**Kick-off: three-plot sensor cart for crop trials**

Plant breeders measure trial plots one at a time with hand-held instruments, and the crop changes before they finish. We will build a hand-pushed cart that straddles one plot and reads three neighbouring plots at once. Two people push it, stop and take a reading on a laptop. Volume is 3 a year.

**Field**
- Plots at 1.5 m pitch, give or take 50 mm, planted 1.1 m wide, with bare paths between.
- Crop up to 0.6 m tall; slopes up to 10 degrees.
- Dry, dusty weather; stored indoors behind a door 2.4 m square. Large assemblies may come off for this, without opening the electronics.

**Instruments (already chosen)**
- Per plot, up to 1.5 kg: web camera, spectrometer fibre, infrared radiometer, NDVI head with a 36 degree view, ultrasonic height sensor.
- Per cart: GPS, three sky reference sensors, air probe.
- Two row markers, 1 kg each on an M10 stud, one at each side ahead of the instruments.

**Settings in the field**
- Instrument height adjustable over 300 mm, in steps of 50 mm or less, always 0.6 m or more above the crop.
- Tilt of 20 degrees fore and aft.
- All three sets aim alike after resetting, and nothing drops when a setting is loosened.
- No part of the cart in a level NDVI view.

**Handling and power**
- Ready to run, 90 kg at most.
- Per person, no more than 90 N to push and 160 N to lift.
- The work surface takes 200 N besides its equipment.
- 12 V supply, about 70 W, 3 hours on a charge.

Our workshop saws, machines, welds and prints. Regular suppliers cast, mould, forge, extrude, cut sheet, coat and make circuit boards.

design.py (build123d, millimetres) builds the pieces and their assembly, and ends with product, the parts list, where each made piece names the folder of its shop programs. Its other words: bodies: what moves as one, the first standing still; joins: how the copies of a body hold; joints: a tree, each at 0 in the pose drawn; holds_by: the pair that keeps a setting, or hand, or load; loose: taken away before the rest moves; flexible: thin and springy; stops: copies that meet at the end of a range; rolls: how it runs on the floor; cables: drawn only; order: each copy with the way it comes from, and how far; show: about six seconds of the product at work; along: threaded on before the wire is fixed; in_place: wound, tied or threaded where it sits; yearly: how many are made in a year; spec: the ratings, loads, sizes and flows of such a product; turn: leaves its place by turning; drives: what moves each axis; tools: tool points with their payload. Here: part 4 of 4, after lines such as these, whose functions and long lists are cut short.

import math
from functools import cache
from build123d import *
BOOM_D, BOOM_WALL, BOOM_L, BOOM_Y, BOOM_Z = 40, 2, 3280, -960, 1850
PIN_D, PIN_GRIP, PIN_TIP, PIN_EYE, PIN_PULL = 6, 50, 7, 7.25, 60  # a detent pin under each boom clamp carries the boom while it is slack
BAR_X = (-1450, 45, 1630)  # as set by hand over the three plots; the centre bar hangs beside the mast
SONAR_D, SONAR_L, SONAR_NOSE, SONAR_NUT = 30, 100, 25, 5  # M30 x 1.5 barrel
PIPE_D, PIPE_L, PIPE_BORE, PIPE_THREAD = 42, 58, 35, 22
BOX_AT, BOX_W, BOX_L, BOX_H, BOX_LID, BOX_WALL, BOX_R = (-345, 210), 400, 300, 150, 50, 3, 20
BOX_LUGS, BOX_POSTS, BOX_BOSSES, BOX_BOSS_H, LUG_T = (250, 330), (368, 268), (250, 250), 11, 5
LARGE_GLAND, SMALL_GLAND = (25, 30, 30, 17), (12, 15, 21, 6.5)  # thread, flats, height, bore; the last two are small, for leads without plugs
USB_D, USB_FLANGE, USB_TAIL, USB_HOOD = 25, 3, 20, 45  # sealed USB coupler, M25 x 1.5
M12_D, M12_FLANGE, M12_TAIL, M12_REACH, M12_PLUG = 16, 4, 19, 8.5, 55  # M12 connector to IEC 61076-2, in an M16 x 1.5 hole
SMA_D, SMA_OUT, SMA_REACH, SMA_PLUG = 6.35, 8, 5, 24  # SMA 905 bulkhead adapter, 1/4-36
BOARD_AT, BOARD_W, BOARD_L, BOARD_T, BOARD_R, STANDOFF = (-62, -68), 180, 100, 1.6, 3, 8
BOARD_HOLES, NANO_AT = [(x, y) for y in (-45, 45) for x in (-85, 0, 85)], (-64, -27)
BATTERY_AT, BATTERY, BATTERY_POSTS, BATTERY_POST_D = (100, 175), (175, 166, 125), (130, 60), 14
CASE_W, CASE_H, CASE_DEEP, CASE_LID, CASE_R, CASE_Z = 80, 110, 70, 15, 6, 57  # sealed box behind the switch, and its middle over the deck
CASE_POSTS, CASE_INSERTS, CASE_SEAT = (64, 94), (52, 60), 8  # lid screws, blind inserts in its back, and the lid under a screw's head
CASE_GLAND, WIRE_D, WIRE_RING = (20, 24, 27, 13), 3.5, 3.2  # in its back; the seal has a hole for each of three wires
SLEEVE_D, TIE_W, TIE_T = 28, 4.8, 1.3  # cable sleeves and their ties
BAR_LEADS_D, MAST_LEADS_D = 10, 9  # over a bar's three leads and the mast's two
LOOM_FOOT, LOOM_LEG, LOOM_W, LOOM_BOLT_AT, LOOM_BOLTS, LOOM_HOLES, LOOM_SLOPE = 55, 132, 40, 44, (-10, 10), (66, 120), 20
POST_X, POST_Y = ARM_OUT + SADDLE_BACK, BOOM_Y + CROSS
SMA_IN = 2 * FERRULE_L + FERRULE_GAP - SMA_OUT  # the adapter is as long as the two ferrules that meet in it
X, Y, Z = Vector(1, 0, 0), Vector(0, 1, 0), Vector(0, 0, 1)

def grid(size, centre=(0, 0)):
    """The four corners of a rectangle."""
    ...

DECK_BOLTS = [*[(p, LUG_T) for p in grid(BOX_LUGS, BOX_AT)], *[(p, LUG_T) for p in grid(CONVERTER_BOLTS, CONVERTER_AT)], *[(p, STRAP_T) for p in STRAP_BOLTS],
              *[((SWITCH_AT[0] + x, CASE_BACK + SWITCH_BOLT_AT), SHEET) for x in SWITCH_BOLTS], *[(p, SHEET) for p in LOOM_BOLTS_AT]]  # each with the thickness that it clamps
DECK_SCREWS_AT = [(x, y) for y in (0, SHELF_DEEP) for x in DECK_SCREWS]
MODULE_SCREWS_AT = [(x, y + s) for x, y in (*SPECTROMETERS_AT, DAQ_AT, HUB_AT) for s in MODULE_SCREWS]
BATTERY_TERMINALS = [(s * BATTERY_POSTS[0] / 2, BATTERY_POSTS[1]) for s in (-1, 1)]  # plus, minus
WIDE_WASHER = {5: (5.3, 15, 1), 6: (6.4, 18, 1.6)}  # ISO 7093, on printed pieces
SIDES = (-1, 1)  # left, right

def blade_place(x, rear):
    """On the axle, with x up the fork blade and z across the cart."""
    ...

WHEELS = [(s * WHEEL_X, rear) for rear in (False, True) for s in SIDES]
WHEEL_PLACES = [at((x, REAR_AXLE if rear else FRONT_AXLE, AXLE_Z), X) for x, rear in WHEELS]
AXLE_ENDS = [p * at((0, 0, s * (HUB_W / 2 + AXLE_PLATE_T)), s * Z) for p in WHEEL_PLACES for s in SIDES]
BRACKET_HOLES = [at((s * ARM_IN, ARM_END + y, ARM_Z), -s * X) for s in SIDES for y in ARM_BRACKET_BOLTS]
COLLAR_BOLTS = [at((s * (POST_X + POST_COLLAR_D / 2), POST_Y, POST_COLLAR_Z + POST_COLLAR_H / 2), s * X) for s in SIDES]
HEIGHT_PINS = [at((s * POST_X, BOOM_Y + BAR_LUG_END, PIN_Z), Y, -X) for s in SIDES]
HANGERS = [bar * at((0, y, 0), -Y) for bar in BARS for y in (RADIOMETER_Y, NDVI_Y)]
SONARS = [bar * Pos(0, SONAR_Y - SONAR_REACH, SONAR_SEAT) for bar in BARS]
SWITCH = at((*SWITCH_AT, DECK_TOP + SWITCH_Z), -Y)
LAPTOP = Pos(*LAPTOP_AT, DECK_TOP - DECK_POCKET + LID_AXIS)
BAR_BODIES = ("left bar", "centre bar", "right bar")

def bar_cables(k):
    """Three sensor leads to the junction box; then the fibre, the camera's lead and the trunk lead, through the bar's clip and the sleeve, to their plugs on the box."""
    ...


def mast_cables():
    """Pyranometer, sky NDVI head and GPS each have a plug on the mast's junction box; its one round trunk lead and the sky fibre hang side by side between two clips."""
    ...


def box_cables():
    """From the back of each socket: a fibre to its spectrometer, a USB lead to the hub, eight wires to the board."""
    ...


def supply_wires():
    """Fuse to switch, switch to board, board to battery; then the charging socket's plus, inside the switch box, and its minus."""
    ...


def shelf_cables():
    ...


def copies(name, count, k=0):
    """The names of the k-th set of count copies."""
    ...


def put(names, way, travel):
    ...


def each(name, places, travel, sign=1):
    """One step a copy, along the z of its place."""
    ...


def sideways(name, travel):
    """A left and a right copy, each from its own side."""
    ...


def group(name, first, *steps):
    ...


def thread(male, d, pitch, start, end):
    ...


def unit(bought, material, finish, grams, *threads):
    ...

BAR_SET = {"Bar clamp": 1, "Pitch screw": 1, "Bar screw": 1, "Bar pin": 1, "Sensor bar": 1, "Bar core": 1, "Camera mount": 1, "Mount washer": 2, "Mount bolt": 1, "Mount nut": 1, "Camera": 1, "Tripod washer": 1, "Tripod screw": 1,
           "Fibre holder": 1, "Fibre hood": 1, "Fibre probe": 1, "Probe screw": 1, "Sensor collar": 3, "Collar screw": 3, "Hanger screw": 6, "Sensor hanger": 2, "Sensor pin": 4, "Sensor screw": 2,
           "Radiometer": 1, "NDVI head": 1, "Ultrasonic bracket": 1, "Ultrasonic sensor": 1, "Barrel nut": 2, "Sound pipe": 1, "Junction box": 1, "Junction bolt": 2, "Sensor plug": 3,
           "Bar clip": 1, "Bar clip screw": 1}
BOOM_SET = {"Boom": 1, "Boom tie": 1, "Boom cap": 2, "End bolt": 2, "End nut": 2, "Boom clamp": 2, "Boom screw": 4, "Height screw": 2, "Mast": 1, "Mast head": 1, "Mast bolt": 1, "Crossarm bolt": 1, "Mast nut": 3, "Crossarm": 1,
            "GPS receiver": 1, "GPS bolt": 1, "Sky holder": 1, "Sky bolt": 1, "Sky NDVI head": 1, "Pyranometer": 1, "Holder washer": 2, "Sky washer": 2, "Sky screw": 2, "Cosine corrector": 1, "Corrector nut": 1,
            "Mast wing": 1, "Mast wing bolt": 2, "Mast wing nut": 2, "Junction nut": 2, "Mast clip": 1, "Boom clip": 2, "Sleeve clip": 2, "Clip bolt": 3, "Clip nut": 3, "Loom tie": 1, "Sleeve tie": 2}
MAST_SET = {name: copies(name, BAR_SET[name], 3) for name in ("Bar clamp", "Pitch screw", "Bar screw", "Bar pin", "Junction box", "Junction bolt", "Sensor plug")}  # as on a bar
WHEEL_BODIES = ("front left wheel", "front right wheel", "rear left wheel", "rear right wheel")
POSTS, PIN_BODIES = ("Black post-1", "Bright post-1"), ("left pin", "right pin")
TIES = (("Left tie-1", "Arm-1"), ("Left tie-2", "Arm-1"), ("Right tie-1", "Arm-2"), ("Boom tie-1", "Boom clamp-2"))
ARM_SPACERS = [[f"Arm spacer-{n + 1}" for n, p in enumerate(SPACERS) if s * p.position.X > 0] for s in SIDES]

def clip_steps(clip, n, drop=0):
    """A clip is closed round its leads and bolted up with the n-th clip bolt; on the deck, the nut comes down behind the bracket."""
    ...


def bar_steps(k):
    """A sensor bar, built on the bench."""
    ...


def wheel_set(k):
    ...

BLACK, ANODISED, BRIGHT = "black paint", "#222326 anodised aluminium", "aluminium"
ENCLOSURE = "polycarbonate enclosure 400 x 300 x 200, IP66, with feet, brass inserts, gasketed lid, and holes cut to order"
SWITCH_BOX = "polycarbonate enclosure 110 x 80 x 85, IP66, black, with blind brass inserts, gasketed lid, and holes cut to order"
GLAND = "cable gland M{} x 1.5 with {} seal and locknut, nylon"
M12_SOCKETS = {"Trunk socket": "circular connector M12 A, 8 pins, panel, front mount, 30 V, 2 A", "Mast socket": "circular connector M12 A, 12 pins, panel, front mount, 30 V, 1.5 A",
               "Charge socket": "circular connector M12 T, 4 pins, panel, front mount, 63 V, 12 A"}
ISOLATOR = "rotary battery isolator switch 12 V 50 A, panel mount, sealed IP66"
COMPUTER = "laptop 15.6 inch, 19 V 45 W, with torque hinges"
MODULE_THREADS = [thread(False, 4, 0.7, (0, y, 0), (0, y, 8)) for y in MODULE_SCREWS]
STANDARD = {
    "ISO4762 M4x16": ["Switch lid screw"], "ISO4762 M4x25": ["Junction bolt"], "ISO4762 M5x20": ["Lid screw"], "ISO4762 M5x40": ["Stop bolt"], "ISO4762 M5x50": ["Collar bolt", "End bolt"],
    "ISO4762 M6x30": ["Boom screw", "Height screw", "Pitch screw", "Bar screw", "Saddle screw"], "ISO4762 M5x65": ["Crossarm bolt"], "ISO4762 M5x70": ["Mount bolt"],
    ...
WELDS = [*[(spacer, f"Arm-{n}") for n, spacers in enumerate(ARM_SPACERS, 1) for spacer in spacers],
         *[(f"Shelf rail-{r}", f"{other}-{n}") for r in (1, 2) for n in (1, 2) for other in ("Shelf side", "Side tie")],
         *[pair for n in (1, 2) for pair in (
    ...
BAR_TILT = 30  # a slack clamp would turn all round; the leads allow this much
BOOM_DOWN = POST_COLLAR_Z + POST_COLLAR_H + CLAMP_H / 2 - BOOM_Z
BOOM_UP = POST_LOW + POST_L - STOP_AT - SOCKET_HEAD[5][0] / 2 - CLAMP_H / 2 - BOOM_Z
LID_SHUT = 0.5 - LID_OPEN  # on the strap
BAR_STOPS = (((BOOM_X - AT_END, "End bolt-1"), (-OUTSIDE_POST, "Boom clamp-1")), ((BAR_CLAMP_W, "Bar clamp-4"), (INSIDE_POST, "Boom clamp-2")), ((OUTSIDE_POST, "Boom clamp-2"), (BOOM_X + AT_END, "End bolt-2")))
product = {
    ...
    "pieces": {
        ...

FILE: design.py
        "Probe clip": unit("one-hole pipe clip 16 mm, lined steel", "zinc steel", "zinc steel", 8),
        "Enclosure": unit(ENCLOSURE, "PC", "#dcdde2 plastic", 1340, *[thread(False, 4, 0.7, (x, y, BOX_BOSS_H), (x, y, BOX_BOSS_H - 8.5)) for x, y in grid(BOX_BOSSES)],
                          *[thread(False, 5, 0.8, (x, y, BOX_H), (x, y, BOX_H - 14)) for x, y in grid(BOX_POSTS)]),
        "Enclosure lid": unit(ENCLOSURE, "PC", "white plastic", 690),
        "Switch box": unit(SWITCH_BOX, "PC", "black plastic", 150, *[thread(False, 4, 0.7, (x, y, 0), (x, y, 8.5)) for x, y in grid(CASE_INSERTS)],
                           *[thread(False, 4, 0.7, (x, y, CASE_DEEP), (x, y, CASE_DEEP - 11)) for x, y in grid(CASE_POSTS)]),
        "Switch box lid": unit(SWITCH_BOX, "PC", "black plastic", 45),
        **{name: unit(f"rubber-lined steel pipe clip DIN 3016 for dia. {d}, 15 wide, M6", "zinc steel", "black rubber", grams) for name, d, grams in (
            ("Bar clip", BAR_LEADS_D, 10), ("Mast clip", MAST_LEADS_D, 10), ("Sleeve clip", SLEEVE_D, 20), ("Boom clip", BOOM_D, 27))},
        **{name: unit(GLAND.format(d, seal), "PA6", "black plastic", grams, thread(end < 0, d, 1.5, 0, end)) for name, d, seal, grams, end in (
            ("Cable gland", LARGE_GLAND[0], "slit multi-hole", 19, -10), ("Gland nut", LARGE_GLAND[0], "slit multi-hole", 3, 6), ("Small gland", SMALL_GLAND[0], "round", 4, -10), ("Small gland nut", SMALL_GLAND[0], "round", 1, 5),
            ("Switch gland", CASE_GLAND[0], "three-hole", 13, -10), ("Switch gland nut", CASE_GLAND[0], "three-hole", 2, 6))},
        "Camera socket": unit("USB A panel coupler, M25 x 1.5, IP67", "PA6", "black plastic", 22, thread(True, USB_D, 1.5, 0, -USB_TAIL), thread(True, USB_D, 1.5, USB_FLANGE, USB_FLANGE + 10)),
        "Camera socket nut": unit("locknut M25 x 1.5, nylon", "PA6", "black plastic", 3, thread(False, USB_D, 1.5, 0, 6)),
        "Plug hood": unit("screw-on sealing hood for a USB A plug, M25 x 1.5, IP67", "PA6", "black plastic", 16, thread(False, USB_D, 1.5, 0, 11)),
        **{name: unit(bought, "brass", "nickel", 21, thread(True, M12_D, 1.5, 0, 4 - M12_TAIL), thread(False, 12, 1, M12_FLANGE, M12_FLANGE - 9)) for name, bought in M12_SOCKETS.items()},
        **{f"{name} nut": unit("thin panel nut M16 x 1.5", "brass", "nickel", 2.8, thread(False, M12_D, 1.5, 0, 3)) for name in ("Trunk socket", "Charge socket")},
        "Trunk plug": unit("field-wired M12 plug, A-coded, 8 pins, IP67, 30 V 2 A", "PA6", "black plastic", 23, thread(True, 12, 1, 0, -M12_REACH)),
        "Mast plug": unit("field-wired M12 plug, A-coded, 12 pins, for one round lead of 4 to 6 mm, IP67, 30 V 1.5 A", "PA6", "black plastic", 23, thread(True, 12, 1, 0, -M12_REACH)),
        "Charge cap": unit("sealing cap for an M12 socket, IP67", "PA6", "black plastic", 2, thread(True, 12, 1, 0, -M12_REACH)),
        "Fibre socket": unit("SMA 905 bulkhead adapter, 1/4-36, 19.65 long, with O-ring", "stainless steel", "stainless steel", 5, thread(True, SMA_D, 0.706, 0, -SMA_IN), thread(True, SMA_D, 0.706, 2, SMA_OUT)),
        "Fibre socket nut": unit("thin panel nut 1/4-36", "stainless steel", "stainless steel", 1, thread(False, SMA_D, 0.706, 0, 2.5)),
        "Fibre plug": unit("SMA 905 plug on a fibre's end, ferrule 9.8 long", "stainless steel", "stainless steel", 5, thread(False, SMA_D, 0.706, 0, -SMA_REACH)),
        "Spectrometer": unit("fibre spectrometer 500 to 1000 nm, 120 x 80 x 30, USB 5 V 1.5 W", "aluminium", BLACK, 400, *MODULE_THREADS),
        "Acquisition unit": unit("isolated USB data acquisition unit, 24 bit, 16 differential or 32 single-ended inputs, 5 V 1.5 W", "ABS", "#b3261e plastic", 250, *MODULE_THREADS),
        "USB hub": unit("powered USB hub, 10 ports, 5 V 0.5 W", "aluminium", BLACK, 260, *MODULE_THREADS),
        "Standoff": unit("male-female hexagon standoff M3 x 8 + 6, 5.5 across flats, brass", "brass", "brass", 1.8, thread(True, 3, 0.5, -0.75, -6), thread(False, 3, 0.5, STANDOFF, 2)),
        "Converter": unit("DC-DC converter 12 V to 19 V, rated 120 W, potted in a finned case, IP67", "aluminium", "#2a2d33 paint", 1200),
        "Battery": unit("sealed lead-acid battery 12 V 24 Ah, 175 x 166 x 125, M5 terminals", "ABS", "#66787f plastic", 8000,
                        *[thread(False, 5, 0.8, (x, y, BATTERY[2] + 2), (x, y, BATTERY[2] - 9)) for x, y in BATTERY_TERMINALS]),
        "Battery pad": unit("self-adhesive EPDM sponge pad 40 x 40 x 10", "foam", "black rubber", 2), "Terminal boot": unit("insulating boot for a battery post", "rubber", "black rubber", 2),
        "Terminal fuse": unit("battery terminal fuse holder with 10 A blade fuse", "PA6", "black plastic", 20),
        "Ring terminal": unit("insulated battery lug M5 for two wires of 2.5 mm2", "copper", "blue plastic", 1.5),
        "Main switch": unit(ISOLATOR, "PA6", "black plastic", 110), "Switch knob": unit(ISOLATOR, "PA6", "#e0c23a plastic", 20),
        "Laptop base": unit(COMPUTER, "ABS", "#3a3d40 plastic", 1800), "Laptop lid": unit(COMPUTER, "ABS", "#1b1e1d plastic", 600),
        **{name: unit(f"soft ribbed insert for tube {size}", "TPE", "black plastic", 5) for name, size in (
            ("Upright plug", "35 x 35 x 1.5"), ("Arm plug", "50 x 25 x 1.5"), ("Post plug", "dia. 30 x 3"), ("Handle plug", "dia. 22 x 2"))},
        **{name: unit(f"wide flat washer {WIDE_WASHER[d][0]} x {WIDE_WASHER[d][1]}, ISO 7093", "stainless steel", "stainless steel", grams)
           for name, d, grams in (("Mount washer", 5, 1.2), ("Holder washer", 5, 1.2), ("Sky washer", 6, 2.8))},
        **{name: {**unit("releasable black nylon tie strap, 4.8 x 1.3", "PA6", "black plastic", 2), "flexible": True} for name in ("Left tie", "Right tie", "Boom tie", "Loom tie", "Sleeve tie")},
        "Laptop strap": {**unit("hook-and-loop cinch strap 15 x 1.2, 1 m, with buckle", "PA6", "black plastic", 12), "flexible": True},
        "Lead tag": unit("push-on cable tag 46 x 30", "PP", "#f0764f plastic", 2.5),
        "Post label": unit("printed self-adhesive polycarbonate film label 48 x 120", "PC", "white plastic", 2),
        "Boom cap": unit("soft end cap over tube dia. 40", "TPE", "black plastic", 11), "Grip": unit("handlebar grip 22 x 120", "rubber", "black rubber", 40),
        **{name: {"bought": size, "finish": "stainless steel"} for size, names in STANDARD.items() for name in names}},
    "bodies": {
        "frame": ["Shelf rail-1"],
        **{body: wheel_set(k) for k, body in enumerate(WHEEL_BODIES)},
        "boom": [*[c for name, count in BOOM_SET.items() for c in copies(name, count)], *[c for names in MAST_SET.values() for c in names]],
        **{body: [c for name, count in BAR_SET.items() for c in copies(name, count, k)] + ["Lead tag-1"] * (k == 2) for k, body in enumerate(BAR_BODIES)},
        **{body: [f"Height pin-{k + 1}", f"Pin ring-{k + 1}"] for k, body in enumerate(PIN_BODIES)},
        "laptop lid": ["Laptop lid-1"], "switch knob": ["Switch knob-1"]},
    # A sound pipe is jammed against its barrel nut. Fibre hoods and screws without a lock nut take plastic-safe threadlocker, except pinch, lid and terminal screws
    "joins": [
        *[[a, b, "weld"] for a, b in WELDS],
        *[[f"{a}-{n}", f"{b}-{n}", "press"] for a, b in (("Upright plug", "Rear upright"), ("Arm plug", "Arm"), ("Grip", "Handle"), ("Handle plug", "Handle")) for n in (1, 2)],
        *[[f"Post plug-{k + 1}", post, "press"] for k, post in enumerate(2 * POSTS)], *[[cap, "Boom-1", "press"] for cap in copies("Boom cap", 2)],
        *[[f"Post saddle-{k + 1}", post, "clamp"] for k, post in enumerate(POSTS)],
        *[[f"Post label-{k + 1}", post, "glue"] for k, post in enumerate(POSTS)],
        *[[clamp, "Boom-1", "clamp"] for clamp in ("Boom clamp-1", "Boom clamp-2", "Bar clamp-4")], ["Bar clamp-4", "Mast-1", "clamp"],
        *[[f"Bar clamp-{n}", f"Sensor bar-{n}", "clamp"] for n in (1, 2, 3)], *[[f"Bar pin-{n}", f"Bar clamp-{n}", "press"] for n in (1, 2, 3, 4)],
        *[[pin, f"Sensor hanger-{k + 1}", "press"] for k in range(len(HANGERS)) for pin in copies("Sensor pin", 2, k)],
        *[[pad, "Battery strap-1", "glue"] for pad in copies("Battery pad", 2)], *[[boot, "Battery-1", "press"] for boot in copies("Terminal boot", 2)],
        *[[*pair, "tie"] for pair in TIES], *[[clip, "Boom-1", "clamp"] for clip in copies("Boom clip", 2)], ["Probe clip-1", "Air probe-1", "clamp"], ["Laptop base-1", "Deck-1", "rests"],
        ["Laptop strap-1", "Laptop base-1", "tie"], ["Laptop strap-1", "Side tie-2", "tie"]],
    # The height is set one end at a time: that end is held, its pin moved by a hole, and the clamp let down on it. Like holes on both posts level the boom.
    # Both boom clamps hold the height and both posts have the stops; the right ones are named
    "joints": [
        *[{"name": body, "type": "hinge", "on": "frame", "moves": body, "at": list(p.position), "axis": [1, 0, 0]} for body, p in zip(WHEEL_BODIES, WHEEL_PLACES)],
        {"name": "boom height", "type": "slide", "on": "frame", "moves": "boom", "at": [POST_X, POST_Y, BOOM_Z], "axis": [0, 0, 1], "range": [BOOM_DOWN, BOOM_UP], "holds_by": ["Boom clamp-2", POSTS[1]]},
        *[{"name": body, "type": "slide", "on": "frame", "moves": body, "at": list(p.position), "axis": [0, 1, 0], "range": [0, PIN_PULL], "loose": True} for body, p in zip(PIN_BODIES, HEIGHT_PINS)],
        *[{"name": body, "type": "turn-slide", "on": "boom", "moves": body, "at": [x, BOOM_Y, BOOM_Z], "axis": [1, 0, 0], "range": {"slide": [end - x for end, _ in ends], "turn": [-BAR_TILT, BAR_TILT]},
           "holds_by": [f"Bar clamp-{k + 1}", "Boom-1"]} for k, (body, x, ends) in enumerate(zip(BAR_BODIES, BAR_X, BAR_STOPS))],
        {"name": "laptop lid", "type": "hinge", "on": "frame", "moves": "laptop lid", "at": list(LAPTOP.position), "axis": [1, 0, 0], "range": [LID_SHUT, 20], "holds_by": ["Laptop base-1", "Laptop lid-1"]},
        {"name": "main switch", "type": "hinge", "on": "frame", "moves": "switch knob", "at": list(SWITCH.position), "axis": [0, -1, 0], "range": [0, 90], "holds_by": ["Main switch-1", "Switch knob-1"]}],
    # A stop bolt or end bolt is only a pin: its lock nut is run up without squeezing the tube.
    "stops": [
        {"joint": "boom height", "at": BOOM_DOWN, "between": ["Boom clamp-2", "Post collar-2"]}, {"joint": "boom height", "at": BOOM_UP, "between": ["Boom clamp-2", "Stop bolt-2"]},
        *[{"joint": f"{body}.slide", "at": end - x, "between": [f"Bar clamp-{k + 1}", other]} for k, (body, x, ends) in enumerate(zip(BAR_BODIES, BAR_X, BAR_STOPS)) for end, other in ends]],
    "rolls": {"along": [0, -1, 0], "wheels": [[body, f"Tyre-{k + 1}"] for k, body in enumerate(WHEEL_BODIES)]},
    "drives": [],
    "tools": [{"on": f"Sensor bar-{k + 1}", "at": list(p.position - (SONAR_NUT + PIPE_L) * Z), "payload_kg": 1.5} for k, p in enumerate(SONARS)],
    # The cart is pushed by two people, who turn it by lifting its rear: it has no steering, motor, brake, encoder or stop button. It is parked on loose chocks
    # The battery stays strapped in; the acquisition unit watches its voltage. A 5 A charger plugs into the keyed socket, which is wired between fuse and switch inside the sealed switch box.
    # 12 V, 6.5 A at most: battery, 10 A terminal fuse, main switch, 2.5 mm2 wires to the interface board's supply socket.
    #   12 V, 5 A, through the board's 7.5 A fuse: the converter, which gives the laptop 19 V, 2.4 A.
    #   12 V, 0.5 A, fused on the board: four trunk leads to the junction boxes (ultrasonic sensors, NDVI heads, GPS), the air probe's lead.
    #   5 V, 2.3 A, from the board's 3 A regulator: USB hub, and through it three cameras with their repeaters, four spectrometers and the acquisition unit.
    # Radiometers and pyranometer: millivolts, each on a floating pair through trunk, board and ribbon to a differential input of the isolated acquisition unit.
    # Ultrasonic, thermistor and air signals: their sockets, the ribbon, single-ended inputs that are read against a sense wire.
    # NDVI heads (SDI-12) and GPS (RS-232): the board's controller, USB. Four fibres run to the spectrometers. One USB lead joins hub and laptop.
    # Each camera's own lead plugs into an active USB 2.0 extension, whose repeater socket is taped into the sleeve behind its mouth
    # All four trunks have one pin-out: 1 12 V, 2 ground, 3 SDI-12, 4 range or GPS line, 5 and 6 millivolt pair, 7 thermistor (open on the mast), 8 ground.
    #   The mast's plug has a 12-pin insert, wired on 1 to 8, so it mates with no bar's socket and no bar's plug with its own.
    #   Junction ports: first 2 and 5 millivolt pair, 4 thermistor; second 1 12 V, 5 SDI-12; third 1 12 V, 4 range or GPS line; ground on 3. A swapped plug meets 12 V only on its supply pin.
    # Each loom is clipped at its bar or the mast and on the deck, and each sleeve is held on the boom and the arm too, with slack between for every setting, so no plug or ferrule carries it.
    #   In the service loop between a bar's clip and its sleeve the fibre is the longest lead, and never comes taut. At the box every copper lead rises to its plug out of a drip loop.
    # Every lead from the boom ends in a plug on the front of the box, so the boom comes off with its sleeves, once the deck's clips and the arms' ties are opened, and the box stays shut.
    "cables": [*[c for k in range(3) for c in bar_cables(k)], *mast_cables(), *box_cables(), *supply_wires(), *shelf_cables()],
    "order": [
        {"put": ["Shelf rail-1"]}, *sideways("Shelf side", 50), put(copies("Side tie", 2), Y, 50), put("Shelf rail-2", Y, 50),
        put(copies("Front blade", 4), -Z, 50), put(copies("Rear blade", 4), -Z, 50), put(copies("Fork tie", 4), -Z, 150),
        put(copies("Axle plate", 4), -Y, 120), put(copies("Axle plate", 4, 1), Y, 120),
        put(copies("Front upright", 2) + copies("Rear upright", 2), Z, 50), put(copies("Side tie", 2, 1), Z, 250), put("Guard rail-1", Y, 50), put("Crossbar-1", Z, 50),
        put(copies("Corner gusset", 2), -Y, 40), put(copies("Leg gusset", 4)[0::2], -X, 30), put(copies("Leg gusset", 4)[1::2], X, 30), *sideways("Handle", 50),
        *[group(f"arm {n}", f"Arm-{n}", put(spacers, X, 30)) for n, spacers in enumerate(ARM_SPACERS, 1)], put("@arm 1", -Y, 50), put("@arm 2", -Y, 50), put(copies("Strut", 2), -Y - Z, 50),
        put(copies("Upright plug", 2), Z, 20), put("Handle plug-1", X, 20), put("Handle plug-2", -X, 20), *sideways("Grip", 130), *sideways("Arm bracket", 20),
        *each("Bracket washer", BRACKET_HOLES, 10), *each("Bracket bolt", BRACKET_HOLES, 50), *each("Bracket nut", BRACKET_HOLES, 20, -1), put(copies("Arm plug", 2), -Y, 20),
        *[put([f"Wheel axle-{k + 1}", *wheel_set(k)], -Plane(blade_place(*w)).x_dir, 450) for k, w in enumerate(WHEELS)],
        *each("Axle washer", AXLE_ENDS, 20), *each("Axle nut", AXLE_ENDS, 20),

        put("Deck-1", -Y + 0.1 * Z, 500), put(copies("Deck screw", len(DECK_SCREWS_AT)), Z, 30),
        group("strap", "Battery strap-1", put(copies("Battery pad", 2), -Z, 20)), put("Battery-1", Z, 30), put("@strap", Z, 140), put("Converter-1", Z, 30), put(["Switch bracket-1", *copies("Loom bracket", 2)], Z, 30),
        group("chassis", "Mounting plate-1", put([*copies("Spectrometer", 4), "Acquisition unit-1", "USB hub-1"], Z, 20), put(copies("Module screw", len(MODULE_SCREWS_AT)), -Z, 20),
              put(copies("Standoff", len(BOARD_HOLES)), Z, 15), put("Interface board-1", Z, 20), put(copies("Board screw", len(BOARD_HOLES)), Z, 15)),
        group("box", "Enclosure-1", put("@chassis", Z, 160), put(copies("Plate screw", 4), Z, 160)),
        put("@box", Z, 30), put(copies("Deck bolt", len(DECK_BOLTS)), Z, 30), put(copies("Deck washer", len(DECK_BOLTS)), -Z, 15), put(copies("Deck nut", len(DECK_BOLTS)), -Z, 15),
        put(["Cable gland-1", *copies("Small gland", 2), *copies("Fibre socket", 4)], -Y, 20), put(["Gland nut-1", *copies("Small gland nut", 2), *copies("Fibre socket nut", 4)], Y, 15), put(copies("Fibre plug", 4), Y, 12),
        put([*copies("Camera socket", 3), *copies("Trunk socket", 3), "Mast socket-1"], -Y, 25), put(copies("Camera socket nut", 3) + copies("Trunk socket nut", 4), Y, 20),
        group("switch box", "Switch box-1", put("Switch gland-1", Y, 15), put("Switch gland nut-1", -Y, 75)), put("@switch box", -Y, 35), put(copies("Switch box screw", 4), Y, 15),
        group("switch panel", "Switch box lid-1", put("Charge socket-1", -Y, 25), put("Charge socket nut-1", Y, 20), put("Charge cap-1", -Y, 12),
              put(["Main switch-1", "Switch knob-1"], -Y, 50), put(copies("Switch screw", 2), -Y, 40), put(copies("Switch nut", 2), Y, 50)),
        put("@switch panel", -Y, 40), put(copies("Switch lid screw", 4), -Y, 30),
        put(["Laptop base-1", "Laptop lid-1"], Z, 30), {"put": ["Laptop strap-1"], "in_place": "tied"}, put("Probe clip-1", -Y, 20), put("Air probe-1", Z, 70), put("Clip screw-1", -Y, 20),

        *[step for k, s in enumerate(SIDES) for step in (
            put(f"Post saddle-{k + 1}", s * X, 20), put(f"Clamp plate-{k + 1}", -s * X, 20), put(copies("Saddle bolt", 4, k), -s * X, 50),
            put(POSTS[k], Z, 240), put(copies("Saddle screw", 2, k), Y, 40))],
        put(copies("Post collar", 2), Z, 520), *each("Collar bolt", COLLAR_BOLTS, 60), *each("Collar nut", COLLAR_BOLTS, 15, -1),
        *[put([f"Height pin-{n}", f"Pin ring-{n}"], Y, PIN_PULL) for n in (1, 2)], put(copies("Post plug", 2), Z, 20), put(copies("Post plug", 2, 1), -Z, 20), *sideways("Post label", 20),

        *[step for k in range(3) for step in bar_steps(k)],
        group("sky", "Sky holder-1", put(["Sky NDVI head-1", "Pyranometer-1", "Cosine corrector-1"], Z, 35), put(copies("Sky washer", 2), -Z, 10), put(copies("Sky screw", 2), -Z, 25), put("Corrector nut-1", -Z, 25)),
        group("mast", "Mast head-1", put("Mast wing-1", -X, 15), put(copies("Mast wing bolt", 2), -X, 20), put(copies("Mast wing nut", 2), X, 15),
              put("GPS bolt-1", -Z, 130), put("GPS receiver-1", Z, 25), put("Mast-1", -Z, 130), put("Crossarm-1", X, 250),
              put(["Mast bolt-1", "Crossarm bolt-1"], -Y, 70), put(copies("Mast nut", 2), Y, 30), put(MAST_SET["Junction box"], X, 70), put(MAST_SET["Junction bolt"], X, 55),
              put(copies("Junction nut", 2), -X, 15), put(MAST_SET["Sensor plug"], X, 15), *clip_steps("Mast clip-1", 3), put("@sky", X, 110),
              put("Holder washer-1", -Y, 10), put("Holder washer-2", Y, 10), put("Sky bolt-1", -Y, 60), put("Mast nut-3", Y, 15)),
        group("boom", "Boom-1", put("Bar clamp-4", -X, 1660), put("Pitch screw-4", Z, 40), put("@mast", Z, 60), put("Bar pin-4", X, 25), put("Bar screw-4", X, 40), put("@centre bar", X, 1700),
              put("Boom clip-2", -X, 980), put("Boom clip-1", -X, 940), *sideways("Boom clamp", 940), put(copies("Boom screw", 4), Z, 40), put("@left bar", -X, 200), put("@right bar", X, 100),
              put(copies("End bolt", 2), Z, 60), put(copies("End nut", 2), -Z, 15), *sideways("Boom cap", 25)),
        put("@boom", Z, 520), put(copies("Height screw", 2), X, 40), put(copies("Stop bolt", 2), -Y, 50), put(copies("Stop nut", 2), Y, 15),
        put(copies("Bar clip", 3), Y, 20), put(copies("Bar clip screw", 3), Y, 20),
        *clip_steps("Sleeve clip-1", 1), *clip_steps("Sleeve clip-2", 2),
        *[step for clip, n in (("Sleeve clip-4", 6), ("Sleeve clip-3", 5), ("Sleeve clip-5", 7), ("Mast clip-2", 4)) for step in clip_steps(clip, n, LOOM_LEG)],
        *[{"put": [name], "in_place": "tied"} for name in (*[tie for tie, _ in TIES], "Loom tie-1", *copies("Sleeve tie", 3))], put("Lead tag-1", -X - Z, 15),
        put([*copies("Fibre plug", 4, 1), *copies("Plug hood", 3), *copies("Trunk plug", 3), "Mast plug-1"], -Y, 15),
        put("Enclosure lid-1", Z, 30), put(copies("Lid screw", 4), Z, 65), put(["Terminal fuse-1", "Ring terminal-1"], Z, 20), put(copies("Terminal screw", 2), Z, 20),
        put(copies("Terminal boot", 2), Z, 15)],
    "show": [{"move": {body: PIN_PULL for body in PIN_BODIES}, "seconds": 0.3}, {"move": {"boom height": -200, "left bar.slide": 120, "right bar.slide": -120}, "seconds": 1},
             {"move": {"boom height": 125, "left bar.turn": 15, "centre bar.turn": 15, "right bar.turn": 15}, "seconds": 1},
             {"move": {"boom height": 0, "left bar.slide": 0, "right bar.slide": 0, "left bar.turn": 0, "centre bar.turn": 0, "right bar.turn": 0}, "seconds": 1},
             {"move": {body: 0 for body in PIN_BODIES}, "seconds": 0.3},
             {"move": {"roll": 600}, "seconds": 1.7}, {"move": {"roll": 600}, "seconds": 0.5}, {"move": {"roll": 1200}, "seconds": 1.7}],
    "spec": {"grams": 80000, "size": [BOOM_L, None, 2115], "volts": 12, "watts": 70, "run_hours": 3,
             "loads": [*[{"on": f"Handle-{n}", "newtons": 90, "way": [0, -1, 0]} for n in (1, 2)],
                       *[{"on": f"Handle-{n}", "newtons": 160, "way": [0, 0, 1]} for n in (1, 2)], {"on": "Deck-1", "newtons": 200}]},
}
